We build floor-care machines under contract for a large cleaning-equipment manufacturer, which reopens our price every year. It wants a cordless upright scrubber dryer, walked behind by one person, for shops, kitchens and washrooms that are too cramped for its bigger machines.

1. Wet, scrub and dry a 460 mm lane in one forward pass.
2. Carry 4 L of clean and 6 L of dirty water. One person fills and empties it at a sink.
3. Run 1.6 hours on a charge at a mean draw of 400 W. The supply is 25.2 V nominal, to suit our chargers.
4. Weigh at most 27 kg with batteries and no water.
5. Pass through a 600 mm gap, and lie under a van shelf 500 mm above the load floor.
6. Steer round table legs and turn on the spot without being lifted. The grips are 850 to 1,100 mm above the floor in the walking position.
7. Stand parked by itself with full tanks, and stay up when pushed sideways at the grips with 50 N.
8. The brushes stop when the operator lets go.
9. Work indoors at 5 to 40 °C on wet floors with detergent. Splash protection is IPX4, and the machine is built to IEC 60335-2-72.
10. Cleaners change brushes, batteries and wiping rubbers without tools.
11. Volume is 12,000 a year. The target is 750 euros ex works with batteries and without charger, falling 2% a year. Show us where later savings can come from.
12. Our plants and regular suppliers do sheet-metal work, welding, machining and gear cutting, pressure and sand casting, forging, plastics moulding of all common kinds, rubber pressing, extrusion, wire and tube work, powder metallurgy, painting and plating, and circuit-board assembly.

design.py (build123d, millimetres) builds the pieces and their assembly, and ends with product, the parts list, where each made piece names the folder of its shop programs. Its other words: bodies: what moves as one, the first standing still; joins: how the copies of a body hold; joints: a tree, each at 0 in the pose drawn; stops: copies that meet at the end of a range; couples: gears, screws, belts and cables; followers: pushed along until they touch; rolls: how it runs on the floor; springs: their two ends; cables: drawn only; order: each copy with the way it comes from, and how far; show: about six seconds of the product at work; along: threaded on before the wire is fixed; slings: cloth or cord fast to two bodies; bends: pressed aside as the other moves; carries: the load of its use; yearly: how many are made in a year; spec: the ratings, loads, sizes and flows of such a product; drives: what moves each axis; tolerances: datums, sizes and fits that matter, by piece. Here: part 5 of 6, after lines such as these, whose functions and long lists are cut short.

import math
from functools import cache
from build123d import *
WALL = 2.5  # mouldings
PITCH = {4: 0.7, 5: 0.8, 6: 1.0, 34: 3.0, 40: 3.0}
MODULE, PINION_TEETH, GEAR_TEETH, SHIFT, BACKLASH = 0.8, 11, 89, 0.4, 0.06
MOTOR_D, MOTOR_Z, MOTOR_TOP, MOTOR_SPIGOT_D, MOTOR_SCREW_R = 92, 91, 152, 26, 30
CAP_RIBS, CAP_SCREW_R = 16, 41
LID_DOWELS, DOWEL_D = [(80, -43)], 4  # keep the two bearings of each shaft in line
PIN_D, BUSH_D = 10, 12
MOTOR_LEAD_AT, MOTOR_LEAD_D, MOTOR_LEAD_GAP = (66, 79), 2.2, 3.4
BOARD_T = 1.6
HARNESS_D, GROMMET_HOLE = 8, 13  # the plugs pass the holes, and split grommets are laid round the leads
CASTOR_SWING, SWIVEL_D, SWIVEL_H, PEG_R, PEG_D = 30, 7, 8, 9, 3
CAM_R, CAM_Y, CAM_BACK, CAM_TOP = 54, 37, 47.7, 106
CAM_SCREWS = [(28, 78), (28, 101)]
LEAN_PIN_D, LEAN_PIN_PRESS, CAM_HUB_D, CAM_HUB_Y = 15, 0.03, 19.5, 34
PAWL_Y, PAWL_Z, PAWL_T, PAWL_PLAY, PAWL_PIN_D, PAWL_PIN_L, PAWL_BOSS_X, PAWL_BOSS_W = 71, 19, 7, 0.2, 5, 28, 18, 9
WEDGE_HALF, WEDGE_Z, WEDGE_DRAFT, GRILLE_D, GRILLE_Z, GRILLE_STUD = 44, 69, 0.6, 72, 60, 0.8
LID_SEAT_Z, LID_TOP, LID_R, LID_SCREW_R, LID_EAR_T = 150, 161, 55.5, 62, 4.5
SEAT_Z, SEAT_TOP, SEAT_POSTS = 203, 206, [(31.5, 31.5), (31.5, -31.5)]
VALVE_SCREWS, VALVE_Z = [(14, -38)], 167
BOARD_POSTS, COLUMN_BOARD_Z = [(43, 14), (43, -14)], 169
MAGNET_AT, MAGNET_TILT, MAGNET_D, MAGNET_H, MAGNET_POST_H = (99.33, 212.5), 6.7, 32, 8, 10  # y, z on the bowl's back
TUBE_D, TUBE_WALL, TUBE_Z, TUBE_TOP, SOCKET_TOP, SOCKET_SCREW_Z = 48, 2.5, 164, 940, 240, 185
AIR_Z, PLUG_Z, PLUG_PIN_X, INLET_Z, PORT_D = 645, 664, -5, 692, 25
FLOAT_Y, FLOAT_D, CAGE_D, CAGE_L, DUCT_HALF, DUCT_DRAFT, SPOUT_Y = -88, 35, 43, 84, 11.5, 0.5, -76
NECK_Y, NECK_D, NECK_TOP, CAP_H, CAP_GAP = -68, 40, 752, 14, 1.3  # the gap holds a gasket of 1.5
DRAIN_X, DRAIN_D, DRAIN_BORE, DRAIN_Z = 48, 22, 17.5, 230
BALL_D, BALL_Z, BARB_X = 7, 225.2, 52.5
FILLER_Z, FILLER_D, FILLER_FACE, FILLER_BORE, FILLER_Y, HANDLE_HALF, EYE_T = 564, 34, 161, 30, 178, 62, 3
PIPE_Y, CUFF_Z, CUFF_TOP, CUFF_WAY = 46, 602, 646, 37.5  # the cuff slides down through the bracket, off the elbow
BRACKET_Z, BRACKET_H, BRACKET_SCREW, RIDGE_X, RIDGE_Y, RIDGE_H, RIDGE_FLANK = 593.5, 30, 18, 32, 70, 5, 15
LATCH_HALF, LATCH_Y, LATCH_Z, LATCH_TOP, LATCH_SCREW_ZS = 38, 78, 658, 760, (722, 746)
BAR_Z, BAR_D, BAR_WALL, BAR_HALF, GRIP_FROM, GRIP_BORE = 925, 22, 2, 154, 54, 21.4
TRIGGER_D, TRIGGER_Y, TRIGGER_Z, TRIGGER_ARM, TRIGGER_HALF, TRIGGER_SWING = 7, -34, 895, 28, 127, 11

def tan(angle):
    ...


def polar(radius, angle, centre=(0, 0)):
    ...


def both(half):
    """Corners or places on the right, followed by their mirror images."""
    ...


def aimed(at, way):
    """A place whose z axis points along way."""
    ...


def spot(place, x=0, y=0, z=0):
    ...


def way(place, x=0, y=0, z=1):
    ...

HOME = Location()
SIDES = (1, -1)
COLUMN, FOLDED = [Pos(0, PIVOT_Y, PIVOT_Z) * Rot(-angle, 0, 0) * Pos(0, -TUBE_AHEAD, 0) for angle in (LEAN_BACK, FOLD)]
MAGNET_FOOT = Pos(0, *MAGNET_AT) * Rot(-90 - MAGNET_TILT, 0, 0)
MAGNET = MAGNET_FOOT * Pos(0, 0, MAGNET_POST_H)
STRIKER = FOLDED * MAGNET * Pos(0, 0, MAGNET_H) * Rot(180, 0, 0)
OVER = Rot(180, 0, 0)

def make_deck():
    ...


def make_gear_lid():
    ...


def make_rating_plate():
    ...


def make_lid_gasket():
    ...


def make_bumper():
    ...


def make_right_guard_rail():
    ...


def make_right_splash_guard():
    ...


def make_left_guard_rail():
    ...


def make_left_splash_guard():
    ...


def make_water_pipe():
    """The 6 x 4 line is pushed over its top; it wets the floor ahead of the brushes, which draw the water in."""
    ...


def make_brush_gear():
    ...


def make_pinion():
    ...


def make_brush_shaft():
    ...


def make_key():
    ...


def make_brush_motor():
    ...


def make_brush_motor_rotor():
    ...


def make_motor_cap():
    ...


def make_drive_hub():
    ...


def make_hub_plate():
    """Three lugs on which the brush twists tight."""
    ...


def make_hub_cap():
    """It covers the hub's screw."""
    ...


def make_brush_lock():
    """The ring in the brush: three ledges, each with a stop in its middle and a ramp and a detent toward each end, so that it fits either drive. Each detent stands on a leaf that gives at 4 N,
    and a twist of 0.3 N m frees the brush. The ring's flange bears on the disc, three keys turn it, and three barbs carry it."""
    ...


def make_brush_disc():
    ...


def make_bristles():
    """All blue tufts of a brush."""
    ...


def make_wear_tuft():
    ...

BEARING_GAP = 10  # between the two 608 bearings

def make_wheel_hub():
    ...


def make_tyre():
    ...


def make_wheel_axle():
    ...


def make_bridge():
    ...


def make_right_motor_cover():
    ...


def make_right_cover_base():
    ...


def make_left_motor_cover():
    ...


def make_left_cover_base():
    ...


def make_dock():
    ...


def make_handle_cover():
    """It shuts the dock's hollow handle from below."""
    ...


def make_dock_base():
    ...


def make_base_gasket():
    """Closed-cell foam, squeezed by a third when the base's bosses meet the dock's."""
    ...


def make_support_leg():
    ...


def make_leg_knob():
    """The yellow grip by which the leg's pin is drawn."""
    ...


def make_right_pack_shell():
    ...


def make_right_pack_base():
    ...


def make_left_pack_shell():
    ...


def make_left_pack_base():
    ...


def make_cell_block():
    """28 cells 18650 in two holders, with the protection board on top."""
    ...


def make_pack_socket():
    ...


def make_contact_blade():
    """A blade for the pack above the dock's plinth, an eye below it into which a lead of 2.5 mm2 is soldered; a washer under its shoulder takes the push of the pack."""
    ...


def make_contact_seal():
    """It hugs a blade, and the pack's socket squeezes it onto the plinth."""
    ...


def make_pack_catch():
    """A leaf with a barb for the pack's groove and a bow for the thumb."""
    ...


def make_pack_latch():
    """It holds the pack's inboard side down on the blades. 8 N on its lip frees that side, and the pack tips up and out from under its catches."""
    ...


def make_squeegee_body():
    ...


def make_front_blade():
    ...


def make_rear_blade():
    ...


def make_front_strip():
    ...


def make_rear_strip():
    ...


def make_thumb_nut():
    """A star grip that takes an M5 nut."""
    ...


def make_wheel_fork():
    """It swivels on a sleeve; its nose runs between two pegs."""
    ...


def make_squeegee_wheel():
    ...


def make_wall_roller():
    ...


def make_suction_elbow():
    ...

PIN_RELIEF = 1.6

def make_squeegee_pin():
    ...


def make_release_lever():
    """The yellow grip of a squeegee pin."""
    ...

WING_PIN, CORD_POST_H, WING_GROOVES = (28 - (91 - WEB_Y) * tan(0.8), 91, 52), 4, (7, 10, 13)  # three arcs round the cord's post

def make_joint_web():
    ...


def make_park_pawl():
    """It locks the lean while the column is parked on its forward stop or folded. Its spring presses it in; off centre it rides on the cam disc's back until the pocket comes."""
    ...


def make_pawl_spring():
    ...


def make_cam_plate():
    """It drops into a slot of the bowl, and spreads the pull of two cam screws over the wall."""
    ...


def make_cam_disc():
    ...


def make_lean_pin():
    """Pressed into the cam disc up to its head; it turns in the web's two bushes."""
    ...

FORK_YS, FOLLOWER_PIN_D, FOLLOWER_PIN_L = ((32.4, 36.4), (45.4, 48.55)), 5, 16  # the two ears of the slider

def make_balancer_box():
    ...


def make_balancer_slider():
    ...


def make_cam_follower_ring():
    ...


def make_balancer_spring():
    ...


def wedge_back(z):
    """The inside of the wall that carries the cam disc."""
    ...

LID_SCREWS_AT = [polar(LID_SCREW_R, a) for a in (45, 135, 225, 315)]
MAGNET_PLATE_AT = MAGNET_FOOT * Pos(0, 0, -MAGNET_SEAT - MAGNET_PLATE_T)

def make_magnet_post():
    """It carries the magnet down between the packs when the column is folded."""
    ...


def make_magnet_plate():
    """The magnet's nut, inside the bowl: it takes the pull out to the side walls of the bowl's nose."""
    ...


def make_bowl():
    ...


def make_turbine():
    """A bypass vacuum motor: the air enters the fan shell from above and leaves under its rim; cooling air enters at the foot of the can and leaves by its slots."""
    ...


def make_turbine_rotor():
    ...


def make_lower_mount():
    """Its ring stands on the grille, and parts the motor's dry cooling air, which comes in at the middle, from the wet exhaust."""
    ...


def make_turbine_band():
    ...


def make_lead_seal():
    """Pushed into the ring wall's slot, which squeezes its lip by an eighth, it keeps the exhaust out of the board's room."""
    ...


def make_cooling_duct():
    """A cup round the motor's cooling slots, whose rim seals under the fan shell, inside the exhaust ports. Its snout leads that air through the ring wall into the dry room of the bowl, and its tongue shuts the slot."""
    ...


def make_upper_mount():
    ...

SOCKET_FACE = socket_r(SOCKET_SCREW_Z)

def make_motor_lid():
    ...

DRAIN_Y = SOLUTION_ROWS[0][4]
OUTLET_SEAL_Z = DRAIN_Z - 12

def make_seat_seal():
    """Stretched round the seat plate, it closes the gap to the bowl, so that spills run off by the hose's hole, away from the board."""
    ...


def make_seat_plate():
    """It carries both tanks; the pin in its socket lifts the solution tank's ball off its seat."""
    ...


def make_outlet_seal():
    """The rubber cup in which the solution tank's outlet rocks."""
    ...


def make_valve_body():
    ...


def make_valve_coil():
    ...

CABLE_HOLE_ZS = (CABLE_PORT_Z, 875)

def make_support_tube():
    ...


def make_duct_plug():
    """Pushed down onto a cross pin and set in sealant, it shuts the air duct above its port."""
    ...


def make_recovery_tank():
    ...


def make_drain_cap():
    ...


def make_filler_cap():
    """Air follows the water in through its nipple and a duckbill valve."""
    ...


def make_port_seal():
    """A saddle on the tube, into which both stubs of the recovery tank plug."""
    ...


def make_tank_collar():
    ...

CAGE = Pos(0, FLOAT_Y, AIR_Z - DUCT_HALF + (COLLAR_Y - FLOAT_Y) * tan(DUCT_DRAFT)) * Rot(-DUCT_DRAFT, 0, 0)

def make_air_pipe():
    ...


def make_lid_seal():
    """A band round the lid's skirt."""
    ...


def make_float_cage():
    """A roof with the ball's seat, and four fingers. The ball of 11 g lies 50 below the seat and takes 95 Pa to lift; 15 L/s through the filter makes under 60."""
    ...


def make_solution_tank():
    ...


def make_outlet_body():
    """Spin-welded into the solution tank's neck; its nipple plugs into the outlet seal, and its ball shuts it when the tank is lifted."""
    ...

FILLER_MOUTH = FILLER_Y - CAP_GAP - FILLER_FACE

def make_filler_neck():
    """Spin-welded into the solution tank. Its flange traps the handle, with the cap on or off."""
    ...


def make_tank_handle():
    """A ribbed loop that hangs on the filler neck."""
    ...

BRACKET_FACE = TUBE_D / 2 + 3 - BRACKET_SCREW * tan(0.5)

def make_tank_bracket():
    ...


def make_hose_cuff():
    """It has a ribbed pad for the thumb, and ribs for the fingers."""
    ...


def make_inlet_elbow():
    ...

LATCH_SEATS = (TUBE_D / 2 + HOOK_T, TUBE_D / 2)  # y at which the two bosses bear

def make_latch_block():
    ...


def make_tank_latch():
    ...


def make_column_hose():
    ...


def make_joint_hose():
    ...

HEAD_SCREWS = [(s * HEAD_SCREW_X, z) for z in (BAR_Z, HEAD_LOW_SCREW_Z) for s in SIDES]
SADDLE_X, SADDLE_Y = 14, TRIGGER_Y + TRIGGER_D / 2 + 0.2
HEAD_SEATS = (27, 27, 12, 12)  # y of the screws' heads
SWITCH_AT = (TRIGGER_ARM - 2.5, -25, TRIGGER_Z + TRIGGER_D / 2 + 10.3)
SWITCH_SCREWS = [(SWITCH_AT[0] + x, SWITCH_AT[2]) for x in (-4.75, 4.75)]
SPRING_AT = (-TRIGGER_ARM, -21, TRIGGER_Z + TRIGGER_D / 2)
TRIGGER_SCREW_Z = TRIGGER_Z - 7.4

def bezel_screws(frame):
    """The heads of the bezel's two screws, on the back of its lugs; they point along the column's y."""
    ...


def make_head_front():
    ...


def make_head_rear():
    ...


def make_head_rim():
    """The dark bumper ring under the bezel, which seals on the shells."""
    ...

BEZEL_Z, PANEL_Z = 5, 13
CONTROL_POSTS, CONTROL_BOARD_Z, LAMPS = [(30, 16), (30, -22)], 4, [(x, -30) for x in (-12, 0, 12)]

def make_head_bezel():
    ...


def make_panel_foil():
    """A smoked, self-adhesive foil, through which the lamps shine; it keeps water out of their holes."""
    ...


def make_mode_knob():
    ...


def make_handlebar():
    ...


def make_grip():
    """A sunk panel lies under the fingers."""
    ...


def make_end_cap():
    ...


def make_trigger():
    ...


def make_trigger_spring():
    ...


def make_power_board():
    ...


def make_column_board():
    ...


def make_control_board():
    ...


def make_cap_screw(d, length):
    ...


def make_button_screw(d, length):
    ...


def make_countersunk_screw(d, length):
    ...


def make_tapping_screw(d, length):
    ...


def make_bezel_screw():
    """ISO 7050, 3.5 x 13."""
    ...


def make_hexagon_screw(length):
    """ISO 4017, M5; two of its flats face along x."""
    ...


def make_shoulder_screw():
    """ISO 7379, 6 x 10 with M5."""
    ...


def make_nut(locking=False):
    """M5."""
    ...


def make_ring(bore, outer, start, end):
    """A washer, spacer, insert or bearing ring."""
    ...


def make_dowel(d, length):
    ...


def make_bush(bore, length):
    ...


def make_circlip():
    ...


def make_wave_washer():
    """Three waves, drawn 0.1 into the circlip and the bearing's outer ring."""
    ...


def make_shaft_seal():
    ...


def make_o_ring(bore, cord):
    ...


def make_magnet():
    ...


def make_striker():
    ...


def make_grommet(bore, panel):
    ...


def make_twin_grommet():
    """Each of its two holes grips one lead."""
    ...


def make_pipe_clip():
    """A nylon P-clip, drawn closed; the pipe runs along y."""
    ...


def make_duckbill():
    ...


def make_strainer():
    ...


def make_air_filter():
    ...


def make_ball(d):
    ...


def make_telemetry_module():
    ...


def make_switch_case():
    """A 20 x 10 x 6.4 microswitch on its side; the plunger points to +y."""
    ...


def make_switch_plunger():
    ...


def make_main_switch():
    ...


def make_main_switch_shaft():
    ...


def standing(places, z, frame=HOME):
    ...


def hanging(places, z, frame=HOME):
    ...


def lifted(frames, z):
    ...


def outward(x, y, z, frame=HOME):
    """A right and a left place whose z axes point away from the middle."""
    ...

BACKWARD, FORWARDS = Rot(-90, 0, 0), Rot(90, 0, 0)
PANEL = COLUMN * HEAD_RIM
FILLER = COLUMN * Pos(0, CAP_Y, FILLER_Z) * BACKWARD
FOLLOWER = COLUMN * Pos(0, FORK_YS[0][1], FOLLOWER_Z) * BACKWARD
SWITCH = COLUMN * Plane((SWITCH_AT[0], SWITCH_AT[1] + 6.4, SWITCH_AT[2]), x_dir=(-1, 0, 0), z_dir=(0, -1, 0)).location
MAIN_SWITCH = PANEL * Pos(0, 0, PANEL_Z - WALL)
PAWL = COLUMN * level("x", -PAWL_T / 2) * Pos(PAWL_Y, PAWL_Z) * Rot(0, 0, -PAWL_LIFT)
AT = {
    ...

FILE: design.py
    "Cam screw": [COLUMN * Pos(x, CAM_Y + 4.5, z) * BACKWARD for x, z in both(CAM_SCREWS)], "Cam plate": [COLUMN * Pos(x, wedge_back(z), z) * Rot(-WEDGE_DRAFT, 0, 0) * FORWARDS for x, z in both(CAM_SCREWS[:1])],
    "Motor lid screw": standing(LID_SCREWS_AT, LID_SEAT_Z + LID_EAR_T, COLUMN),
    "Socket screw": [COLUMN * aimed((0, s * (SOCKET_FACE + 0.06), SOCKET_SCREW_Z), (0, s, 0)) for s in SIDES],
    "Seat insert": standing(both(SEAT_POSTS), SEAT_Z, COLUMN), "Seat screw": standing(both(SEAT_POSTS), SEAT_TOP, COLUMN),
    "Magnet post": [COLUMN * MAGNET_FOOT], "Magnet": [COLUMN * MAGNET], "Magnet screw": lifted([COLUMN * MAGNET], MAGNET_H - 0.1), "Magnet plate": [COLUMN * MAGNET_PLATE_AT],
    "Valve screw": standing(both(VALVE_SCREWS), VALVE_Z + 1, COLUMN),
    "Column board": lifted([COLUMN], COLUMN_BOARD_Z), "Column board screw": standing(BOARD_POSTS, COLUMN_BOARD_Z + BOARD_T, COLUMN),
    "Outlet seal": standing([(DRAIN_X, DRAIN_Y)], OUTLET_SEAL_Z, COLUMN), **{name: standing([(DRAIN_X, DRAIN_Y)], z, COLUMN) for name, z in (("Outlet body", DRAIN_Z), ("Strainer", DRAIN_Z), ("Valve ball", BALL_Z))},
    "Cable sleeve": [COLUMN * aimed((TUBE_D / 2 - TUBE_WALL, 0, z), (1, 0, 0)) for z in CABLE_HOLE_ZS],
    "Plug pin": [COLUMN * Pos(PLUG_PIN_X, -22.5, PLUG_Z - 2) * BACKWARD], "Duct plug": lifted([COLUMN], PLUG_Z), "Tank bracket": lifted([COLUMN], BRACKET_Z), "Bracket screw": [COLUMN * aimed((-BRACKET_FACE - 0.03, 0, BRACKET_Z + BRACKET_SCREW), (-1, 0, 0))],
    "Hose cuff": standing([(0, PIPE_Y)], CUFF_Z, COLUMN), "Latch screw": [COLUMN * Pos(0, seat + 3, z) * BACKWARD for z, seat in zip(LATCH_SCREW_ZS, LATCH_SEATS)],
    "Float cage": [COLUMN * CAGE], "Air filter": [COLUMN * CAGE], "Float ball": lifted([COLUMN * CAGE], FLOAT_D / 2 - CAGE_L),
    "Drain cap": standing([(0, NECK_Y)], NECK_TOP + CAP_GAP - CAP_H + WALL, COLUMN), "Drain gasket": standing([(0, NECK_Y)], NECK_TOP - 0.1, COLUMN),
    "Filler cap": [FILLER], "Vent valve": [FILLER * Pos(0, 0, CAP_H - WALL) * OVER], "Filler gasket": lifted([FILLER], CAP_H - WALL - CAP_GAP - 0.1),
    "Filler neck": [COLUMN * Pos(0, FILLER_FACE, FILLER_Z) * BACKWARD], "Tank handle": [COLUMN * Pos(0, FILLER_FACE + EYE_T, FILLER_Z) * FORWARDS],

    "Handlebar": lifted([COLUMN], BAR_Z), "Grip": [COLUMN * Plane((s * GRIP_FROM, 0, BAR_Z), (0, -0.5, -1), (s, 0, 0)).location for s in SIDES], "End cap": outward(BAR_HALF, 0, BAR_Z, COLUMN),
    "Long head screw": [COLUMN * Pos(x, HEAD_SEATS[0], z) * BACKWARD for x, z in HEAD_SCREWS[:2]], "Short head screw": [COLUMN * Pos(x, HEAD_SEATS[2], z) * BACKWARD for x, z in HEAD_SCREWS[2:]],
    "Trigger": [COLUMN * Pos(0, TRIGGER_Y, TRIGGER_Z)], "Trigger spring": [COLUMN * Pos(*SPRING_AT)],
    "Trigger washer": [COLUMN * Pos(s * SADDLE_X, SADDLE_Y, TRIGGER_SCREW_Z) * BACKWARD for s in SIDES], "Trigger screw": [COLUMN * Pos(s * SADDLE_X, SADDLE_Y + 0.8, TRIGGER_SCREW_Z) * BACKWARD for s in SIDES],
    "Control board": lifted([PANEL], CONTROL_BOARD_Z - BOARD_T), "Control board screw": hanging(both(CONTROL_POSTS), CONTROL_BOARD_Z - BOARD_T, PANEL),
    "Switch screw": [COLUMN * Pos(x, SWITCH_AT[1] + 6.4, z) * BACKWARD for x, z in SWITCH_SCREWS], "Bezel screw": bezel_screws(PANEL), "Mode knob": lifted([MAIN_SWITCH], 2.9),
    "Panel foil": lifted([PANEL], PANEL_Z), "Switch seal": lifted([MAIN_SWITCH], 0.4),
}


if __name__ == "__main__":
    assembly = Compound(children=[
        HOME * make_deck(),  # Deck-1
        *[at * make_bush(10, 7) for at in AT["Hinge bush"]],  # Hinge bush
        *[at * make_brush_motor() for at in AT["Brush motor"]],  # Brush motor
        *[at * make_brush_motor_rotor() for at in AT["Brush motor rotor"]],  # Brush motor rotor
        *[at * make_pinion() for at in AT["Pinion"]],  # Pinion
        *[at * make_cap_screw(5, 16) for at in AT["Motor screw"]],  # Motor screw
        *[at * make_motor_cap() for at in AT["Motor cap"]],  # Motor cap
        *[at * make_button_screw(4, 10) for at in AT["Cap screw"]],  # Cap screw
        *[at * make_ring(12, 17.1, 0, 8) for at in AT["Upper bearing inner"]],  # Upper bearing inner
        *[at * make_ring(17.7, 28, 0, 8) for at in AT["Upper bearing outer"]],  # Upper bearing outer
        *[at * make_brush_shaft() for at in AT["Brush shaft"]],  # Brush shaft
        *[at * make_key() for at in AT["Gear key"]],  # Gear key
        *[at * make_brush_gear() for at in AT["Brush gear"]],  # Brush gear
        *[at * make_lid_gasket() for at in AT["Lid gasket"]],  # Lid gasket
        HOME * make_gear_lid(),  # Gear lid-1
        *[at * make_button_screw(4, 12) for at in AT["Gear lid screw"]],  # Gear lid screw
        *[at * make_dowel(DOWEL_D, 12) for at in AT["Lid dowel"]],  # Lid dowel
        *[at * make_rating_plate() for at in AT["Rating plate"]],  # Rating plate
        *[at * make_tapping_screw(2.9, 6.5) for at in AT["Rating screw"]],  # Rating screw
        HOME * make_water_pipe(),  # Water pipe-1
        *[at * make_pipe_clip() for at in AT["Pipe clip"]],  # Pipe clip
        *[at * make_ring(4.3, 12, 0, 1) for at in AT["Clip washer"]],  # Clip washer
        *[at * make_button_screw(4, 10) for at in AT["Clip screw"]],  # Clip screw
        *[at * make_ring(15, 20.4, 0, 9) for at in AT["Lower bearing inner"]],  # Lower bearing inner
        *[at * make_ring(21, 32, 0, 9) for at in AT["Lower bearing outer"]],  # Lower bearing outer
        *[at * make_wave_washer() for at in AT["Wave washer"]],  # Wave washer
        *[at * make_circlip() for at in AT["Circlip"]],  # Circlip
        *[at * make_shaft_seal() for at in AT["Shaft seal"]],  # Shaft seal
        *[at * make_key() for at in AT["Hub key"]],  # Hub key
        *[at * make_drive_hub() for at in AT["Drive hub"]],  # Drive hub
        *[at * make_ring(4.3, 20, 0, 1.25) for at in AT["Hub washer"]],  # Hub washer
        *[at * make_button_screw(4, 10) for at in AT["Hub screw"]],  # Hub screw
        *[at * make_hub_plate() for at in AT["Hub plate"]],  # Hub plate
        *[at * make_button_screw(4, 10) for at in AT["Plate screw"]],  # Plate screw
        *[at * make_hub_cap() for at in AT["Hub cap"]],  # Hub cap
        *[at * make_brush_disc() for at in AT["Brush disc"]],  # Brush disc
        *[at * make_brush_lock() for at in AT["Brush lock"]],  # Brush lock
        *[at * make_bristles() for at in AT["Bristles"]],  # Bristles
        *[at * make_wear_tuft() for at in AT["Wear tuft"]],  # Wear tuft
        HOME * make_bumper(),  # Bumper-1
        *[at * make_button_screw(4, 10) for at in AT["Bumper screw"]],  # Bumper screw
        HOME * make_right_guard_rail(),  # Right guard rail-1
        HOME * make_left_guard_rail(),  # Left guard rail-1
        HOME * make_right_splash_guard(),  # Right splash guard-1
        HOME * make_left_splash_guard(),  # Left splash guard-1
        *[at * make_ring(4.3, 12, 0, 1) for at in AT["Guard washer"]],  # Guard washer
        *[at * make_button_screw(4, 16) for at in AT["Guard screw"]],  # Guard screw
        *[at * make_wheel_hub() for at in AT["Wheel hub"]],  # Wheel hub
        *[at * make_tyre() for at in AT["Tyre"]],  # Tyre
        *[at * make_ring(8, 12.5, 0, 7) for at in AT["Wheel bearing inner"]],  # Wheel bearing inner
        *[at * make_ring(13.1, 22, 0, 7) for at in AT["Wheel bearing outer"]],  # Wheel bearing outer
        *[at * make_ring(8.1, 11, 0, BEARING_GAP) for at in AT["Bearing spacer"]],  # Bearing spacer
        *[at * make_ring(8.1, 12, 0, 4) for at in AT["Wheel spacer"]],  # Wheel spacer
        *[at * make_wheel_axle() for at in AT["Wheel axle"]],  # Wheel axle
        *[at * make_countersunk_screw(5, 16) for at in AT["Axle screw"]],  # Axle screw
        HOME * make_bridge(),  # Bridge-1
        *[at * make_dowel(PIN_D, 40) for at in AT["Hinge pin"]],  # Hinge pin
        *[at * make_dowel(PIN_D, 40) for at in AT["Pitch pin"]],  # Pitch pin
        HOME * make_dock(),  # Dock-1
        *[at * make_countersunk_screw(4, 12) for at in AT["Dock screw"]],  # Dock screw
        *[at * make_button_screw(4, 40) for at in AT["Stringer screw"]],  # Stringer screw
        *[at * make_contact_blade() for at in AT["Contact blade"]],  # Contact blade
        *[at * make_ring(3.2, 11, 0, 2) for at in AT["Contact washer"]],  # Contact washer
        *[at * make_tapping_screw(2.9, 9.5) for at in AT["Contact screw"]],  # Contact screw
        STRIKER * make_striker(),  # Striker-1
        *[at * make_countersunk_screw(5, 16) for at in AT["Striker screw"]],  # Striker screw
        *[at * make_nut(True) for at in AT["Striker nut"]],  # Striker nut
        *[at * make_grommet(HARNESS_D, 3) for at in AT["Harness grommet"]],  # Harness grommet
        *[at * make_twin_grommet() for at in AT["Lead grommet"]],  # Lead grommet
        *[at * make_pack_catch() for at in AT["Pack catch"]],  # Pack catch
        *[at * make_pack_latch() for at in AT["Pack latch"]],  # Pack latch
        *[at * make_contact_seal() for at in AT["Contact seal"]],  # Contact seal
        *[at * make_base_gasket() for at in AT["Base gasket"]],  # Base gasket
        HOME * make_dock_base(),  # Dock base-1
        *[at * make_power_board() for at in AT["Power board"]],  # Power board
        *[at * make_telemetry_module() for at in AT["Telemetry module"]],  # Telemetry module
        *[at * make_tapping_screw(2.9, 6.5) for at in AT["Power board screw"]],  # Power board screw
        *[at * make_tapping_screw(4.2, 13) for at in AT["Base screw"]],  # Base screw
        HOME * make_handle_cover(),  # Handle cover-1
        *[at * make_tapping_screw(3.5, 16) for at in AT["Handle screw"]],  # Handle screw
        *[at * make_support_leg() for at in AT["Support leg"]],  # Support leg
        *[at * make_o_ring(5, 1.5) for at in AT["Friction ring"]],  # Friction ring
        *[at * make_dowel(5, 45) for at in AT["Leg pin"]],  # Leg pin
        *[at * make_leg_knob() for at in AT["Leg knob"]],  # Leg knob
        *[at * make_squeegee_wheel() for at in AT["Support wheel"]],  # Support wheel
        *[at * make_dowel(5, 20) for at in AT["Support axle"]],  # Support axle
        HOME * make_right_cover_base(),  # Right cover base-1
        HOME * make_left_cover_base(),  # Left cover base-1
        HOME * make_right_motor_cover(),  # Right motor cover-1
        HOME * make_left_motor_cover(),  # Left motor cover-1
        *[at * make_cap_screw(4, 80) for at in AT["Cover screw"]],  # Cover screw
        HOME * make_right_pack_base(),  # Right pack base-1
        HOME * make_left_pack_base(),  # Left pack base-1
        HOME * make_right_pack_shell(),  # Right pack shell-1
        HOME * make_left_pack_shell(),  # Left pack shell-1
        *[at * make_cell_block() for at in AT["Cell block"]],  # Cell block
        *[at * make_pack_socket() for at in AT["Pack socket"]],  # Pack socket
        *[at * make_tapping_screw(2.9, 13) for at in AT["Pack screw"]],  # Pack screw
        HOME * make_squeegee_body(),  # Squeegee body-1
        HOME * make_front_blade(),  # Front blade-1
        HOME * make_rear_blade(),  # Rear blade-1
        HOME * make_front_strip(),  # Front strip-1
        HOME * make_rear_strip(),  # Rear strip-1
        *[at * make_hexagon_screw(35) for at in AT["Blade bolt"]],  # Blade bolt
        *[at * make_hexagon_screw(30) for at in AT["Tip bolt"]],  # Tip bolt
        *[at * make_thumb_nut() for at in AT["Thumb nut"]],  # Thumb nut
        *[at * make_nut() for at in AT["Blade nut"]],  # Blade nut
        *[at * make_wheel_fork() for at in AT["Wheel fork"]],  # Wheel fork
        *[at * make_squeegee_wheel() for at in AT["Squeegee wheel"]],  # Squeegee wheel
        *[at * make_dowel(5, 20) for at in AT["Squeegee axle"]],  # Squeegee axle
        *[at * make_ring(5.1, SWIVEL_D, 0, SWIVEL_H) for at in AT["Swivel sleeve"]],  # Swivel sleeve
        *[at * make_ring(5.3, 15, 0, 1.2) for at in AT["Fork washer"]],  # Fork washer
        *[at * make_button_screw(5, 20) for at in AT["Fork screw"]],  # Fork screw
        *[at * make_nut(True) for at in AT["Fork nut"]],  # Fork nut
        *[at * make_ring(5, 6, -10, 0) for at in AT["Roller insert"]],  # Roller insert
        *[at * make_wall_roller() for at in AT["Wall roller"]],  # Wall roller
        *[at * make_shoulder_screw() for at in AT["Roller screw"]],  # Roller screw
        HOME * make_suction_elbow(),  # Suction elbow-1
        *[at * make_tapping_screw(3.5, 16) for at in AT["Elbow screw"]],  # Elbow screw
        *[at * make_squeegee_pin() for at in AT["Squeegee pin"]],  # Squeegee pin
        *[at * make_release_lever() for at in AT["Release lever"]],  # Release lever
        HOME * make_joint_hose(),  # Joint hose-1
        COLUMN * make_joint_web(),  # Joint web-1
        *[at * make_bush(10, 7) for at in AT["Pitch bush"]],  # Pitch bush
        *[at * make_bush(LEAN_PIN_D, 9) for at in AT["Lean bush"]],  # Lean bush
        *[at * make_ring(5.1, SWIVEL_D, 0, CORD_POST_H) for at in AT["Cord sleeve"]],  # Cord sleeve
        *[at * make_button_screw(5, 10) for at in AT["Cord screw"]],  # Cord screw
        PAWL * make_park_pawl(),  # Park pawl-1
        *[at * make_dowel(PAWL_PIN_D, PAWL_PIN_L) for at in AT["Pawl pin"]],  # Pawl pin
        *[at * make_pawl_spring() for at in AT["Pawl spring"]],  # Pawl spring
        COLUMN * make_balancer_box(),  # Balancer box-1
        *[at * make_tapping_screw(3.5, 16) for at in AT["Box screw"]],  # Box screw
        COLUMN * make_balancer_slider(),  # Balancer slider-1
        *[at * make_balancer_spring() for at in AT["Balancer spring"]],  # Balancer spring
        FOLLOWER * make_cam_follower_ring(),  # Cam follower ring-1
        *[at * make_dowel(FOLLOWER_PIN_D, FOLLOWER_PIN_L) for at in AT["Follower pin"]],  # Follower pin
        COLUMN * make_cam_disc(),  # Cam disc-1
        *[at * make_lean_pin() for at in AT["Lean pin"]],  # Lean pin
        *[at * make_ring(6.6, 22, 0, 2) for at in AT["Lean washer"]],  # Lean washer
        *[at * make_button_screw(6, 12) for at in AT["Lean screw"]],  # Lean screw
        COLUMN * make_bowl(),  # Bowl-1
        *[at * make_cap_screw(5, 16) for at in AT["Cam screw"]],  # Cam screw
        *[at * make_cam_plate() for at in AT["Cam plate"]],  # Cam plate
        COLUMN * make_lower_mount(),  # Lower mount-1
        COLUMN * make_turbine(),  # Turbine-1
        COLUMN * make_turbine_rotor(),  # Turbine rotor-1
        COLUMN * make_turbine_band(),  # Turbine band-1
        COLUMN * make_cooling_duct(),  # Cooling duct-1
        COLUMN * make_lead_seal(),  # Lead seal-1
        COLUMN * make_upper_mount(),  # Upper mount-1
        COLUMN * make_motor_lid(),  # Motor lid-1
        *[at * make_tapping_screw(4.2, 16) for at in AT["Motor lid screw"]],  # Motor lid screw
        *[at * make_ring(4, 5, -8, 0) for at in AT["Seat insert"]],  # Seat insert
        *[at * make_magnet_post() for at in AT["Magnet post"]],  # Magnet post
        *[at * make_magnet() for at in AT["Magnet"]],  # Magnet
        *[at * make_magnet_plate() for at in AT["Magnet plate"]],  # Magnet plate
        *[at * make_countersunk_screw(5, 25) for at in AT["Magnet screw"]],  # Magnet screw
        COLUMN * make_valve_body(),  # Valve body-1
        COLUMN * make_valve_coil(),  # Valve coil-1
        *[at * make_tapping_screw(2.9, 8) for at in AT["Valve screw"]],  # Valve screw
        *[at * make_column_board() for at in AT["Column board"]],  # Column board
        *[at * make_tapping_screw(2.9, 8) for at in AT["Column board screw"]],  # Column board screw
        COLUMN * make_support_tube(),  # Support tube-1
        *[at * make_tapping_screw(4.2, 9.5) for at in AT["Socket screw"]],  # Socket screw
        *[at * make_ring(7.4, 9.2, 0, 6) for at in AT["Cable sleeve"]],  # Cable sleeve
        *[at * make_dowel(4, 45) for at in AT["Plug pin"]],  # Plug pin
        *[at * make_duct_plug() for at in AT["Duct plug"]],  # Duct plug
        COLUMN * make_seat_plate(),  # Seat plate-1
        COLUMN * make_seat_seal(),  # Seat seal-1
        *[at * make_countersunk_screw(4, 10) for at in AT["Seat screw"]],  # Seat screw
        *[at * make_outlet_seal() for at in AT["Outlet seal"]],  # Outlet seal
        COLUMN * make_column_hose(),  # Column hose-1
        *[at * make_tank_bracket() for at in AT["Tank bracket"]],  # Tank bracket
        *[at * make_tapping_screw(4.2, 9.5) for at in AT["Bracket screw"]],  # Bracket screw
        *[at * make_hose_cuff() for at in AT["Hose cuff"]],  # Hose cuff
        COLUMN * make_inlet_elbow(),  # Inlet elbow-1
        COLUMN * make_port_seal(),  # Port seal-1
        COLUMN * make_tank_latch(),  # Tank latch-1
        COLUMN * make_latch_block(),  # Latch block-1
        *[at * make_tapping_screw(4.2, 13) for at in AT["Latch screw"]],  # Latch screw
        COLUMN * make_recovery_tank(),  # Recovery tank-1
        COLUMN * make_tank_collar(),  # Tank collar-1
        COLUMN * make_air_pipe(),  # Air pipe-1
        COLUMN * make_lid_seal(),  # Lid seal-1
        *[at * make_float_cage() for at in AT["Float cage"]],  # Float cage
        *[at * make_ball(FLOAT_D) for at in AT["Float ball"]],  # Float ball
        *[at * make_air_filter() for at in AT["Air filter"]],  # Air filter
        *[at * make_ring(NECK_D - 7, NECK_D, 0, 1.5) for at in AT["Drain gasket"]],  # Drain gasket
        *[at * make_drain_cap() for at in AT["Drain cap"]],  # Drain cap
        COLUMN * make_solution_tank(),  # Solution tank-1
        *[at * make_outlet_body() for at in AT["Outlet body"]],  # Outlet body
        *[at * make_ball(BALL_D) for at in AT["Valve ball"]],  # Valve ball
        *[at * make_strainer() for at in AT["Strainer"]],  # Strainer

        *[at * make_tank_handle() for at in AT["Tank handle"]],  # Tank handle
        *[at * make_filler_neck() for at in AT["Filler neck"]],  # Filler neck
        *[at * make_ring(FILLER_D - 7, FILLER_D, 0, 1.5) for at in AT["Filler gasket"]],  # Filler gasket
        *[at * make_filler_cap() for at in AT["Filler cap"]],  # Filler cap
        *[at * make_duckbill() for at in AT["Vent valve"]],  # Vent valve
        *[at * make_handlebar() for at in AT["Handlebar"]],  # Handlebar
        COLUMN * make_head_front(),  # Head front-1
        *[at * make_trigger() for at in AT["Trigger"]],  # Trigger
        *[at * make_ring(3.7, 11, 0, 0.8) for at in AT["Trigger washer"]],  # Trigger washer
        *[at * make_tapping_screw(3.5, 9.5) for at in AT["Trigger screw"]],  # Trigger screw
        *[at * make_trigger_spring() for at in AT["Trigger spring"]],  # Trigger spring
        SWITCH * make_switch_case(),  # Trigger switch-1
        SWITCH * make_switch_plunger(),  # Switch plunger-1
        *[at * make_tapping_screw(2.2, 13) for at in AT["Switch screw"]],  # Switch screw
        COLUMN * make_head_rear(),  # Head rear-1
        *[at * make_tapping_screw(4.2, 50) for at in AT["Long head screw"]],  # Long head screw
        *[at * make_tapping_screw(4.2, 25) for at in AT["Short head screw"]],  # Short head screw
        PANEL * make_head_rim(),  # Head rim-1
        PANEL * make_head_bezel(),  # Head bezel-1
        *[at * make_bezel_screw() for at in AT["Bezel screw"]],  # Bezel screw
        *[at * make_control_board() for at in AT["Control board"]],  # Control board
        *[at * make_tapping_screw(2.9, 8) for at in AT["Control board screw"]],  # Control board screw
        MAIN_SWITCH * make_main_switch(),  # Main switch-1
        MAIN_SWITCH * make_main_switch_shaft(),  # Main switch shaft-1
        *[at * make_o_ring(7, 1) for at in AT["Switch seal"]],  # Switch seal
        *[at * make_panel_foil() for at in AT["Panel foil"]],  # Panel foil
        *[at * make_mode_knob() for at in AT["Mode knob"]],  # Mode knob
        *[at * make_grip() for at in AT["Grip"]],  # Grip
        *[at * make_end_cap() for at in AT["End cap"]],  # End cap
    ])


# ---------------------------------------------------------------- product

ALLOY, ACETAL, NYLON_GF, EPDM, STAINLESS = "aluminium A380", "acetal (POM)", "PA6-GF30", "rubber EPDM", "stainless steel"
WHITE, BLACK, GREY, PACK_GREY, IVORY = "#efeeec plastic", "#1c1c1e plastic", "#55585c plastic", "#5f696f plastic", "#e9e6d8 plastic"
BLUE, YELLOW, RED, MILKY = "#12a3d6 plastic", "#e8b81e plastic", "#a8323c rubber", "#c3d3de plastic"


def made(folder, material, finish, **more):
    return dict(folder=folder, material=material, finish=finish, **more)


def standard(name):
    return dict(bought=name, finish=STAINLESS) if name.startswith(("ISO", "TAPPING")) else dict(bought=name)


def unit(name, material, finish, grams, **more):
    return dict(bought=name, material=material, finish=finish, grams=grams, **more)


def thread(male, size, start, end, at=(0, 0)):
    return {"male": male, "d": size, "pitch": PITCH[size], "from": [*at, start], "to": [*at, end]}


MOTOR_NAME = "permanent-magnet DC motor 24 V 130 W 2830 rpm, 92 x 61, bored shaft, thermal cut-out"
MOTOR_CASE = unit(MOTOR_NAME, "steel", "black paint", 1900, threads=[*[thread(False, 5, MOTOR_Z, MOTOR_Z + 12, polar(MOTOR_SCREW_R, a)) for a in (0, 120, 240)], *[thread(False, 4, MOTOR_TOP, MOTOR_TOP - 10, (0, s * CAP_SCREW_R)) for s in SIDES]])
MOTOR_ROTOR = unit(MOTOR_NAME, "steel", "steel", 700)
TURBINE_NAME = "bypass vacuum motor 24 V 220 W 18000 rpm, fan shell 100, thermal cut-out"
TURBINE_CASE, TURBINE_ROTOR = unit(TURBINE_NAME, "steel", "zinc steel", 830), unit(TURBINE_NAME, "steel", "aluminium", 290)
VALVE_NAME = "solenoid water valve 2/2, 24 V DC 4.8 W, closed at rest, 4 mm barbs"
VALVE_BODY, VALVE_COIL = unit(VALVE_NAME, "brass", "brass", 85), unit(VALVE_NAME, "pbt", "black plastic", 55)
SWITCH_NAME = "sealed snap-action switch IP67, case 19.8 x 10.2 x 6.4, 3 A 30 V"
SWITCH_CASE, SWITCH_PLUNGER = unit(SWITCH_NAME, "pbt", "black plastic", 1.6), unit(SWITCH_NAME, "pbt", "red plastic", 0.02)
MAIN_SWITCH_NAME = "sealed rotary switch IP67, 12 mm, 2 poles, 4 positions (off and three modes), 0.3 A 30 V, shaft 15"
MAIN_SWITCH_BODY, MAIN_SWITCH_SHAFT = unit(MAIN_SWITCH_NAME, "zinc steel", "zinc steel", 4), unit(MAIN_SWITCH_NAME, "aluminium", "aluminium", 1)
CELLS = unit("lithium-ion battery 7S4P of 18650 cells, 25.2 V 14 Ah, with thermistor and protection board for use in parallel (cross-current limit)", "steel", "#3f7d5a plastic", 1620)
SOCKET = unit("two-pole blade socket 30 A, pitch 18, for blades 8 x 1.5", "pbt", "black plastic", 9)
TELEMETRY = unit("telemetry module LTE-M with GPS and aerial, 9 to 36 V 1 W, potted", "abs", "dark grey plastic", 18)
BUSH_10 = unit("flanged plain bush 10 x 12 x 7, flange 18, plastic", "filled pa6 with solid lubricant", "dark grey plastic", 0.56)
BUSH_15 = unit("flanged plain bush 15 x 17 x 9, flange 23, plastic", "filled pa6 with solid lubricant", "dark grey plastic", 1)
KEY = unit("parallel key DIN6885 A 4 x 4 x 10, stainless", STAINLESS, STAINLESS, 1.1)
CIRCLIP = unit("bore circlip DIN 472 32 x 1.2, groove 33.7 x 1.3", "spring steel", "blackened spring steel", 2.3, flexible=True)
WAVE_WASHER = unit("wave spring washer for a 32 mm bearing seat, 26 x 31.4 x 0.4, free height 2.5", "spring steel", "blackened spring steel", 0.8, flexible=True)
SEAL = unit("rotary shaft seal 15 x 32 x 7, type A, nbr", "rubber NBR", "black rubber", 8)
WASHER_4 = unit("large or penny washer ISO7093 M4, 12 x 1, stainless", STAINLESS, STAINLESS, 0.8)
WASHER_HUB = unit("penny washer M4, 4.3 x 20 x 1.25, stainless", STAINLESS, STAINLESS, 3)
WASHER_35 = unit("large or penny washer ISO7093 M3.5, 11 x 0.8, stainless", STAINLESS, STAINLESS, 0.5)
WASHER_5 = unit("large or penny washer ISO7093 M5, 15 x 1.2, stainless", STAINLESS, STAINLESS, 1.5)
WASHER_6 = unit("large washer ISO7094 M6, 22 x 2, stainless", STAINLESS, STAINLESS, 5.5)
WASHER_NYLON = unit("spacer washer 3.2 x 11 x 2, nylon", "pa6", "white plastic", 0.2)
PIN_4, PIN_16, PIN_20, PIN_45 = [unit(f"knurled pin {d} x {length}, one end knurled, stainless", STAINLESS, STAINLESS, round(0.0062 * d * d * length, 1)) for d, length in ((4, 45), (5, 16), (5, 20), (5, 45))]
CLIP = unit("nylon P-clip 4 mm, 10 wide, M4, black", "pa6", "black plastic", 0.55, flexible=True)
GROMMET_3 = unit(f"split rubber grommet for a {GROMMET_HOLE} mm hole, bore {HARNESS_D}, 3 mm panel", "rubber EPDM", "black rubber", 0.9, flexible=True)
GROMMET_25 = unit(f"split rubber sealing grommet IP65 for a {GROMMET_HOLE} mm hole, two leads of {MOTOR_LEAD_D}, 2.5 mm panel", "rubber EPDM", "black rubber", 1.1, flexible=True)
POT_MAGNET = unit("neodymium pot magnet 32 x 8, countersunk for M5, holds 330 N, nickel-plated", "steel", "nickel", 44)  # 70 N m at the fold, twice what lifting the deck asks
COUNTER_DISC = unit("counter disc for pot magnets 32 x 4, countersunk for M5, nickel-plated steel", "steel", "nickel", 23)
DUCKBILL = unit("duckbill vent valve 5 x 11, sleeve type, opens at 2 mbar", "silicone", "#c8553d rubber", 0.15)
STRAINER = unit("strainer washer 13.6 x 1, gauze 0.3, stainless", STAINLESS, STAINLESS, 0.5)
VALVE_BALL = unit("valve ball 7, stainless 316", STAINLESS, STAINLESS, 1.4, rattles=True)
SPACER_10, SPACER_4 = unit("skate bearing spacer 8.1 x 11 x 10", "aluminium", "aluminium", 1.2), unit("spacer sleeve 8.1 x 12 x 4", "aluminium", "aluminium", 0.7)
SPACER_SWIVEL, SPACER_CORD = [unit(f"spacer sleeve 5.1 x 7 x {length}, stainless", STAINLESS, STAINLESS, 0.15 * length) for length in (SWIVEL_H, CORD_POST_H)]
SLEEVE = unit("rubber grommet sleeve for a 9 mm hole, bore 7.4, 6 long", "rubber EPDM", "black rubber", 0.2)
SHOULDER_6 = unit("shoulder screw 6 x 10, M5, ISO 7379, stainless", STAINLESS, STAINLESS, 5.9, threads=[thread(True, 5, -2.4, -9.5)])
BEZEL_TAPPING = unit("countersunk tapping screw 3.5 x 13, ISO 7050, stainless", STAINLESS, STAINLESS, 0.8, threads=[{"male": True, "d": 3.5, "pitch": -1.3, "from": [0, 0, -2], "to": [0, 0, -13]}])
HEXAGON_35, HEXAGON_30 = [unit(f"hexagon screw M5 x {length}, ISO 4017, stainless", STAINLESS, STAINLESS, grams, threads=[thread(True, 5, -2.4, -length)]) for length, grams in ((35, 5.9), (30, 5.2))]
BRISTLES = unit("brush filament PP 0.4, cut to length, with staple wire, for 293 tufts", "PP", BLUE, 115)
TUFT = unit("brush filament PP 0.4, one tuft as wear marker", "PP", YELLOW, 0.4)
FLOAT = unit("hollow float ball 35, PP, 11 g", "PP", "white plastic", 11, rattles=True)
AIR_FILTER = unit("push-on filter thimble 45 x 82, stainless gauze 0.3 in a PP frame", "PP", "white plastic", 9)
GASKET_40, GASKET_34 = [unit(f"flat sealing ring {d - 7} x {d} x 1.5, EPDM", "rubber EPDM", "black rubber", round(0.018 * d, 1)) for d in (NECK_D, FILLER_D)]
JOINT_HOSE = unit("corrugated stretch suction hose 25 x 30, polyurethane", "TPU", "black rubber", 60, flexible=True)
COLUMN_HOSE = unit("suction hose 25 x 30, polyurethane", "TPU", "black rubber", 105, flexible=True)

PIECES = {
    "Deck": made("deck", ALLOY, "black paint"),
    "Hinge bush": BUSH_10,
    "Brush motor": MOTOR_CASE,
    "Brush motor rotor": MOTOR_ROTOR,
    "Pinion": made("pinion", "alloy steel 42CrMo4", "steel"),
    "Motor screw": standard("ISO4762 M5x16"),
    "Motor cap": made("motor_cap", ALLOY, "aluminium"),
    "Cap screw": standard("ISO7380 M4x10"),
    "Upper bearing inner": standard("BEARING 6001"),
    "Upper bearing outer": standard("BEARING 6001"),
    "Brush shaft": made("brush_shaft", "stainless steel 420", STAINLESS),
    "Gear key": KEY,
    "Brush gear": made("brush_gear", "alloy steel 42CrMo4", "steel"),
    "Lid gasket": made("lid_gasket", "rubber NBR", "black rubber"),
    "Gear lid": made("gear_lid", ALLOY, "dark grey paint"),
    "Gear lid screw": standard("ISO7380 M4x12"),
    "Lid dowel": standard("ISO2338 4x12"),
    "Rating plate": made("rating_plate", "aluminium 5052-H32", "black paint"),
    "Rating screw": standard("TAPPING 2.9x6.5"),
    "Water pipe": made("water_pipe", "stainless steel 304", STAINLESS),
    "Pipe clip": CLIP,
    "Clip washer": WASHER_4,
    "Clip screw": standard("ISO7380 M4x10"),
    "Lower bearing inner": standard("BEARING 6002"),
    "Lower bearing outer": standard("BEARING 6002"),
    "Wave washer": WAVE_WASHER,
    "Circlip": CIRCLIP,
    "Shaft seal": SEAL,
    "Hub key": KEY,
    "Drive hub": made("drive_hub", "zinc", "zinc"),
    "Hub washer": WASHER_HUB,
    "Hub screw": standard("ISO7380 M4x10"),
    "Hub plate": made("hub_plate", "zinc", "zinc"),
    "Plate screw": standard("ISO7380 M4x10"),
    "Hub cap": made("hub_cap", "PP", BLUE),
    "Brush disc": made("brush_disc", "PP", BLACK),
    "Brush lock": made("brush_lock", ACETAL, BLUE),
    "Bristles": BRISTLES,
    "Wear tuft": TUFT,
    "Bumper": made("bumper", "PA6", WHITE),
    "Bumper screw": standard("ISO7380 M4x10"),
    "Right guard rail": made("right_guard_rail", "PP", GREY),
    "Left guard rail": made("left_guard_rail", "PP", GREY),
    "Right splash guard": made("right_splash_guard", "TPU", MILKY),
    "Left splash guard": made("left_splash_guard", "TPU", MILKY),
    "Guard washer": WASHER_4,
    "Guard screw": standard("ISO7380 M4x16"),
    "Wheel hub": made("wheel_hub", "PA6", BLUE),
    "Tyre": made("tyre", EPDM, IVORY),
    "Wheel bearing inner": standard("BEARING 608"),
    "Wheel bearing outer": standard("BEARING 608"),
    "Bearing spacer": SPACER_10,
    "Wheel spacer": SPACER_4,
    "Wheel axle": made("wheel_axle", "stainless steel 303", STAINLESS),
    "Axle screw": standard("ISO10642 M5x16"),
    "Bridge": made("bridge", ALLOY, "black paint"),
    "Hinge pin": standard("ISO2338 10x40"),
    "Pitch pin": standard("ISO2338 10x40"),
    "Dock": made("dock", "PP-GF30", WHITE),
    "Dock screw": standard("ISO10642 M4x12"),
    "Stringer screw": standard("ISO7380 M4x40"),
    "Contact blade": made("contact_blade", "brass C260", "nickel"),
    "Contact washer": WASHER_NYLON,
    "Contact screw": standard("TAPPING 2.9x9.5"),
    "Striker": COUNTER_DISC,
    "Striker screw": standard("ISO10642 M5x16"),
    "Striker nut": standard("ISO7040 M5"),
    "Harness grommet": GROMMET_3,
    "Lead grommet": GROMMET_25,
    "Pack catch": made("pack_catch", "PP", BLUE),
    "Pack latch": made("pack_latch", "PP", BLUE),
    "Contact seal": made("contact_seal", EPDM, "black rubber"),
    "Base gasket": made("base_gasket", "foam", "black rubber"),
    "Dock base": made("dock_base", "PC-ABS V0", BLACK),
    "Power board": made("power_board", "FR4", "green"),
    "Telemetry module": TELEMETRY,
    "Power board screw": standard("TAPPING 2.9x6.5"),
    "Base screw": standard("TAPPING 4.2x13"),
    "Handle cover": made("handle_cover", "PP", BLACK),
    "Handle screw": standard("TAPPING 3.5x16"),
    "Support leg": made("support_leg", NYLON_GF, GREY),
    "Friction ring": standard("ORING 5x1.5"),
    "Leg pin": PIN_45,
    "Leg knob": made("leg_knob", "PA6", YELLOW),
    "Support wheel": made("squeegee_wheel", "PA6", IVORY),
    "Support axle": PIN_20,
    "Right cover base": made("right_cover_base", "PP", WHITE),
    "Left cover base": made("left_cover_base", "PP", WHITE),
    "Right motor cover": made("right_motor_cover", "PP", WHITE),
    "Left motor cover": made("left_motor_cover", "PP", WHITE),
    "Cover screw": standard("ISO4762 M4x80"),
    "Right pack base": made("right_pack_base", "PC-ABS V0", PACK_GREY),
    "Left pack base": made("left_pack_base", "PC-ABS V0", PACK_GREY),
    "Right pack shell": made("right_pack_shell", "PC-ABS V0", PACK_GREY),
    "Left pack shell": made("left_pack_shell", "PC-ABS V0", PACK_GREY),
    "Cell block": CELLS,
    "Pack socket": SOCKET,
    "Pack screw": standard("TAPPING 2.9x13"),
    "Squeegee body": made("squeegee_body", "PPS-GF40", BLACK),
    "Front blade": made("front_blade", "rubber NR", RED),
    "Rear blade": made("rear_blade", "rubber NR", RED),
    "Front strip": made("front_strip", "PP-GF30", BLACK),
    "Rear strip": made("rear_strip", "PP-GF30", BLACK),
    "Blade bolt": HEXAGON_35,
    "Tip bolt": HEXAGON_30,
    "Thumb nut": made("thumb_nut", "PA6", BLACK),
    "Blade nut": standard("ISO4032 M5"),
    "Wheel fork": made("wheel_fork", NYLON_GF, GREY),
    "Squeegee wheel": made("squeegee_wheel", "PA6", IVORY),
    "Squeegee axle": PIN_20,
    "Swivel sleeve": SPACER_SWIVEL,
    "Fork washer": WASHER_5,
    "Fork screw": standard("ISO7380 M5x20"),
    "Fork nut": standard("ISO7040 M5"),
    "Roller insert": standard("INSERT M5x10"),
    "Wall roller": made("wall_roller", "PA6", WHITE),
    "Roller screw": SHOULDER_6,
    "Suction elbow": made("suction_elbow", "PP", YELLOW),
    "Elbow screw": standard("TAPPING 3.5x16"),
    "Squeegee pin": made("squeegee_pin", "stainless steel 303", STAINLESS, threads=[thread(True, 5, -PIN_RELIEF, -7)]),
    "Release lever": made("release_lever", "PA6", YELLOW),
    "Joint hose": JOINT_HOSE,
    "Joint web": made("joint_web", ALLOY, "dark grey paint"),
    "Pitch bush": BUSH_10,
    "Lean bush": BUSH_15,
    "Cord sleeve": SPACER_CORD,
    "Cord screw": standard("ISO7380 M5x10"),
    "Park pawl": made("park_pawl", "sintered stainless steel", STAINLESS),
    "Pawl pin": standard("ISO2338 5x28"),
    "Pawl spring": made("pawl_spring", "stainless steel 304", STAINLESS),
    "Balancer box": made("balancer_box", NYLON_GF, GREY),
    "Box screw": standard("TAPPING 3.5x16"),
    "Balancer slider": made("balancer_slider", ACETAL, GREY),
    "Balancer spring": made("balancer_spring", "stainless steel 304", STAINLESS),
    "Cam follower ring": made("cam_follower_ring", ACETAL, BLACK),
    "Follower pin": PIN_16,
    "Cam disc": made("cam_disc", ALLOY, "dark grey paint"),
    "Lean pin": made("lean_pin", "stainless steel 303", STAINLESS),
    "Lean washer": WASHER_6,
    "Lean screw": standard("ISO7380 M6x12"),
    "Bowl": made("bowl", "PP-GF30", GREY),
    "Cam screw": standard("ISO4762 M5x16"),
    "Cam plate": made("cam_plate", "stainless steel 304", STAINLESS),
    "Lower mount": made("lower_mount", EPDM, "black rubber"),
    "Turbine": TURBINE_CASE,
    "Turbine rotor": TURBINE_ROTOR,
    "Turbine band": made("turbine_band", EPDM, "black rubber"),
    "Cooling duct": made("cooling_duct", EPDM, "black rubber"),
    "Lead seal": made("lead_seal", EPDM, "black rubber"),
    "Upper mount": made("upper_mount", EPDM, "black rubber"),
    "Motor lid": made("motor_lid", "PP-GF30", GREY),
    "Motor lid screw": standard("TAPPING 4.2x16"),
    "Seat insert": standard("INSERT M4x8"),
    "Magnet post": made("magnet_post", "PP-GF30", GREY),
    "Magnet": POT_MAGNET,
    "Magnet plate": made("magnet_plate", "stainless steel 304", STAINLESS),
    "Magnet screw": standard("ISO10642 M5x25"),
    "Valve body": VALVE_BODY,
    "Valve coil": VALVE_COIL,
    "Valve screw": standard("TAPPING 2.9x8"),
    "Column board": made("column_board", "FR4", "green"),
    "Column board screw": standard("TAPPING 2.9x8"),
    "Support tube": made("support_tube", "aluminium 6063-T6", "aluminium"),
    "Socket screw": standard("TAPPING 4.2x9.5"),
    "Cable sleeve": SLEEVE,
    "Plug pin": PIN_4,
    "Duct plug": made("duct_plug", EPDM, "black rubber"),
    "Seat plate": made("seat_plate", "PP", GREY),
    "Seat seal": made("seat_seal", EPDM, "black rubber"),
    "Seat screw": standard("ISO10642 M4x10"),
    "Outlet seal": made("outlet_seal", EPDM, "black rubber"),
    "Column hose": COLUMN_HOSE,
    "Tank bracket": made("tank_bracket", "PA6", GREY),
    "Bracket screw": standard("TAPPING 4.2x9.5"),
    "Hose cuff": made("hose_cuff", "TPE", GREY),
    "Inlet elbow": made("inlet_elbow", "PP", YELLOW),
    "Port seal": made("port_seal", EPDM, "black rubber"),
    "Tank latch": made("tank_latch", ACETAL, "#2b3033 plastic"),
    "Latch block": made("latch_block", "PA6", "#2b3033 plastic"),
    "Latch screw": standard("TAPPING 4.2x13"),
    "Recovery tank": made("recovery_tank", "HDPE", WHITE, threads=[thread(True, NECK_D, NECK_TOP - 11, NECK_TOP, (0, NECK_Y))]),
    "Tank collar": made("tank_collar", "HDPE", GREY),
    "Air pipe": made("air_pipe", "PP", GREY),
    "Lid seal": made("lid_seal", EPDM, "black rubber"),
    "Float cage": made("float_cage", "PP", GREY),
    "Float ball": FLOAT,
    "Air filter": AIR_FILTER,
    "Drain gasket": GASKET_40,
    "Drain cap": made("drain_cap", "PP", GREY, threads=[thread(False, NECK_D, 0.8, CAP_H - WALL)]),
    "Solution tank": made("solution_tank", "HDPE", "#e4e3df plastic"),
    "Outlet body": made("outlet_body", "HDPE", BLACK),
    "Valve ball": VALVE_BALL,
    "Strainer": STRAINER,
    "Tank handle": made("tank_handle", "PP", GREY),
    "Filler neck": made("filler_neck", "HDPE", "#e4e3df plastic", threads=[thread(True, FILLER_D, EYE_T + 3, FILLER_MOUTH)]),
    "Filler gasket": GASKET_34,
    "Filler cap": made("filler_cap", "PP", YELLOW, threads=[thread(False, FILLER_D, 0.8, CAP_H - WALL)]),
    "Vent valve": DUCKBILL,
    "Handlebar": made("handlebar", "aluminium 6063-T6", "aluminium"),
    "Head front": made("head_front", "ABS", WHITE),
    "Trigger": made("trigger", "aluminium 6063-T6", "#12a3d6 paint"),
    "Trigger washer": WASHER_35,
    "Trigger screw": standard("TAPPING 3.5x9.5"),
    "Trigger spring": made("trigger_spring", "stainless steel 304", STAINLESS),
    "Trigger switch": SWITCH_CASE,
    "Switch plunger": SWITCH_PLUNGER,
    "Switch screw": standard("TAPPING 2.2x13"),
    "Head rear": made("head_rear", "ABS", WHITE),
    "Long head screw": standard("TAPPING 4.2x50"),
    "Short head screw": standard("TAPPING 4.2x25"),
    "Head rim": made("head_rim", EPDM, "#3c3f42 rubber"),
    "Head bezel": made("head_bezel", "ABS", WHITE),
    "Bezel screw": BEZEL_TAPPING,
    "Control board": made("control_board", "FR4", "green"),
    "Control board screw": standard("TAPPING 2.9x8"),
    "Main switch": MAIN_SWITCH_BODY,
    "Main switch shaft": MAIN_SWITCH_SHAFT,
    "Switch seal": standard("ORING 7x1"),
    "Panel foil": made("panel_foil", "PC", "#2a2c2e plastic"),
    "Mode knob": made("mode_knob", "ABS", BLACK),
    "Grip": made("grip", "TPE", "#77797c plastic"),
    "End cap": made("end_cap", "TPU", BLUE),
}


def all_of(*names):
    return [f"{name}-{k + 1}" for name in names for k in range(len(AT.get(name, [HOME])))]


def share(k, *names, of=2):
    """The copies that belong to the k-th of several like groups."""
    return [copy for name in names for copies in [all_of(name)] for copy in copies[k * len(copies) // of:(k + 1) * len(copies) // of]]


def pairs(a, b, how):
    """Joins each copy of a to the copy of b that it lies on."""
    first, second = all_of(a), all_of(b)
    return [[copy, second[k * len(second) // len(first)], how] for k, copy in enumerate(first)]


def hinge(name, on, moves, place, **more):
    return dict(name=name, type="hinge", on=on, moves=moves, at=spot(place), axis=way(place), **more)


def put(copies, along=None, travel=0, **more):
    step = {"put": all_of(copies) if isinstance(copies, str) else copies, **more}
    return {**step, "from": list(along), "travel": travel} if along else step


def put_each(name, travel, side=1):
    """Every copy along its own z axis."""
    return [put([copy], way(at, z=side), travel) for copy, at in zip(all_of(name), AT[name])]


def group(name, steps, along=None, travel=0, **more):
    return [{"group": name, "steps": steps}, put(["@" + name], along, travel, **more)]


def moves(*steps):
    """A path of straight moves in the column's frame."""
    return [way(COLUMN, *step) for step in steps]


def cable(d, finish, corners, bend=12):
    """A cable along corners (body, point), each rounded to bend diameters, or as far as its two runs allow."""
    points = [Vector(p) for _, p in corners]
    runs = [b - a for a, b in zip(points, points[1:])]
    halves = [0, *[tan(a.get_angle(b) / 2) for a, b in zip(runs, runs[1:])], 0]
    stops = [(corners[0][0], points[0], runs[0])]
    for k, (a, b) in enumerate(zip(runs, runs[1:]), 1):
        r = min(bend * d, 0.98 * a.length / (halves[k - 1] + halves[k]), 0.98 * b.length / (halves[k] + halves[k + 1]))
        a, b, leg = a.normalized(), b.normalized(), r * halves[k]
        arc = [(points[k] - a * leg, a), (points[k] + (b - a).normalized() * (math.hypot(r, leg) - r), a + b), (points[k] + b * leg, b)]
        stops += [(corners[k][0], p, heading) for p, heading in arc if (p - stops[-1][1]).length > d]
    stops = [stop for stop in stops if (stop[1] - points[-1]).length > d] + [(corners[-1][0], points[-1], runs[-1])]
    return {"d": d, "finish": finish, "through": [[body, [round(v, 2) for v in p], [round(v, 3) for v in heading.normalized()]] for body, p, heading in stops]}


def twin(d, corners, *aside, bend=12):
    """A red and a black lead, each moved aside from the corners."""
    aside = [*aside, *[aside[-1]] * (len(corners) - len(aside))]
    return [cable(d, finish, [(body, Vector(p) + Vector(by) * s) for (body, p), by in zip(corners, aside)], bend) for s, finish in ((1, RED_LEAD), (-1, BLACK_LEAD))]


def via(body, *points, frame=HOME):
    return [(body, spot(frame, *p)) for p in points]


def in_column(*points):
    return via("column", *points, frame=COLUMN)


HANDS = ("right", "left")
RIGHT, LEFT, AFT = (1, 0, 0), (-1, 0, 0), (0, 1, 0)
TOP, FOOT, BEHIND, AHEAD = way(COLUMN), way(COLUMN, z=-1), way(COLUMN, 0, 1, 0), way(COLUMN, 0, -1, 0)
RATIO = GEAR_TEETH / PINION_TEETH

BODIES = {
    "deck": ["Deck-1"],
    **{f"{hand} brush": share(k, "Brush shaft", "Gear key", "Brush gear", "Upper bearing inner", "Lower bearing inner", "Hub key", "Drive hub", "Hub washer", "Hub screw", "Hub plate", "Plate screw", "Hub cap", "Brush lock", "Brush disc", "Bristles", "Wear tuft")
       for k, hand in enumerate(HANDS)},
    **{f"{hand} rotor": share(k, "Brush motor rotor", "Pinion") for k, hand in enumerate(HANDS)},
    **{f"{hand} wheel": share(k, "Wheel hub", "Tyre", "Wheel bearing outer") for k, hand in enumerate(HANDS)},
    "bridge": all_of("Bridge", "Hinge pin", "Pitch pin", "Dock", "Dock screw", "Stringer screw", "Contact blade", "Contact washer", "Contact screw", "Striker", "Striker screw", "Striker nut", "Lead grommet", "Pack catch", "Pack latch", "Pack screw", "Contact seal", "Base gasket", "Dock base", "Power board", "Telemetry module", "Power board screw", "Base screw", "Handle cover", "Handle screw", "Leg pin", "Leg knob", "Friction ring", "Cover screw", "Cell block", "Pack socket",
                     "Squeegee pin", "Release lever", *[f"{hand.title()} {piece}" for hand in HANDS for piece in ("cover base", "motor cover", "pack base", "pack shell")]) + share(0, "Harness grommet"),
    "support leg": all_of("Support leg", "Support axle"),
    "support wheel": all_of("Support wheel"),
    "squeegee": all_of("Squeegee body", "Front blade", "Rear blade", "Front strip", "Rear strip", "Blade bolt", "Tip bolt", "Thumb nut", "Blade nut", "Swivel sleeve", "Fork washer", "Fork screw", "Fork nut", "Roller insert", "Roller screw", "Suction elbow", "Elbow screw", "Joint hose"),
    **{f"castor {k + 1}": share(k, "Wheel fork", "Squeegee axle", of=3) for k in range(3)},
    **{f"squeegee wheel {k + 1}": [copy] for k, copy in enumerate(all_of("Squeegee wheel"))},
    **{f"{hand} wall roller": share(k, "Wall roller") for k, hand in enumerate(HANDS)},
    "web": all_of("Joint web", "Pitch bush", "Lean bush", "Cord sleeve", "Cord screw", "Pawl pin", "Pawl spring", "Balancer box", "Box screw", "Balancer spring"),
    "pawl": all_of("Park pawl"),
    "balancer": all_of("Balancer slider", "Follower pin"),
    "cam roller": all_of("Cam follower ring"),
    "column": all_of("Bowl", "Cam disc", "Lean pin", "Lean washer", "Lean screw", "Cam screw", "Cam plate", "Lower mount", "Turbine", "Turbine band", "Cooling duct", "Lead seal", "Upper mount", "Motor lid", "Motor lid screw", "Seat insert", "Magnet post", "Magnet", "Magnet plate", "Magnet screw", "Valve body", "Valve coil", "Valve screw", "Column board",
                     "Column board screw", "Support tube", "Socket screw", "Cable sleeve", "Plug pin", "Duct plug", "Seat plate", "Seat seal", "Seat screw", "Outlet seal", "Column hose", "Tank bracket", "Bracket screw", "Hose cuff", "Inlet elbow", "Port seal", "Latch block", "Latch screw",
                     "Tank latch", "Recovery tank", "Tank collar", "Air pipe", "Lid seal", "Float cage", "Float ball", "Air filter", "Drain cap", "Drain gasket", "Solution tank", "Outlet body", "Valve ball", "Strainer", "Tank handle", "Filler neck", "Filler cap", "Filler gasket", "Vent valve",
                     "Handlebar", "Head front", "Trigger washer", "Trigger screw", "Trigger spring", "Trigger switch", "Switch screw",
                     "Head rear", "Long head screw", "Short head screw", "Head rim", "Head bezel", "Bezel screw", "Control board", "Control board screw", "Main switch", "Switch seal", "Panel foil", "Grip", "End cap") + share(1, "Harness grommet"),
    "turbine rotor": all_of("Turbine rotor"),
    "trigger": all_of("Trigger"),
    "plunger": all_of("Switch plunger"),
    "knob": all_of("Main switch shaft", "Mode knob"),
}
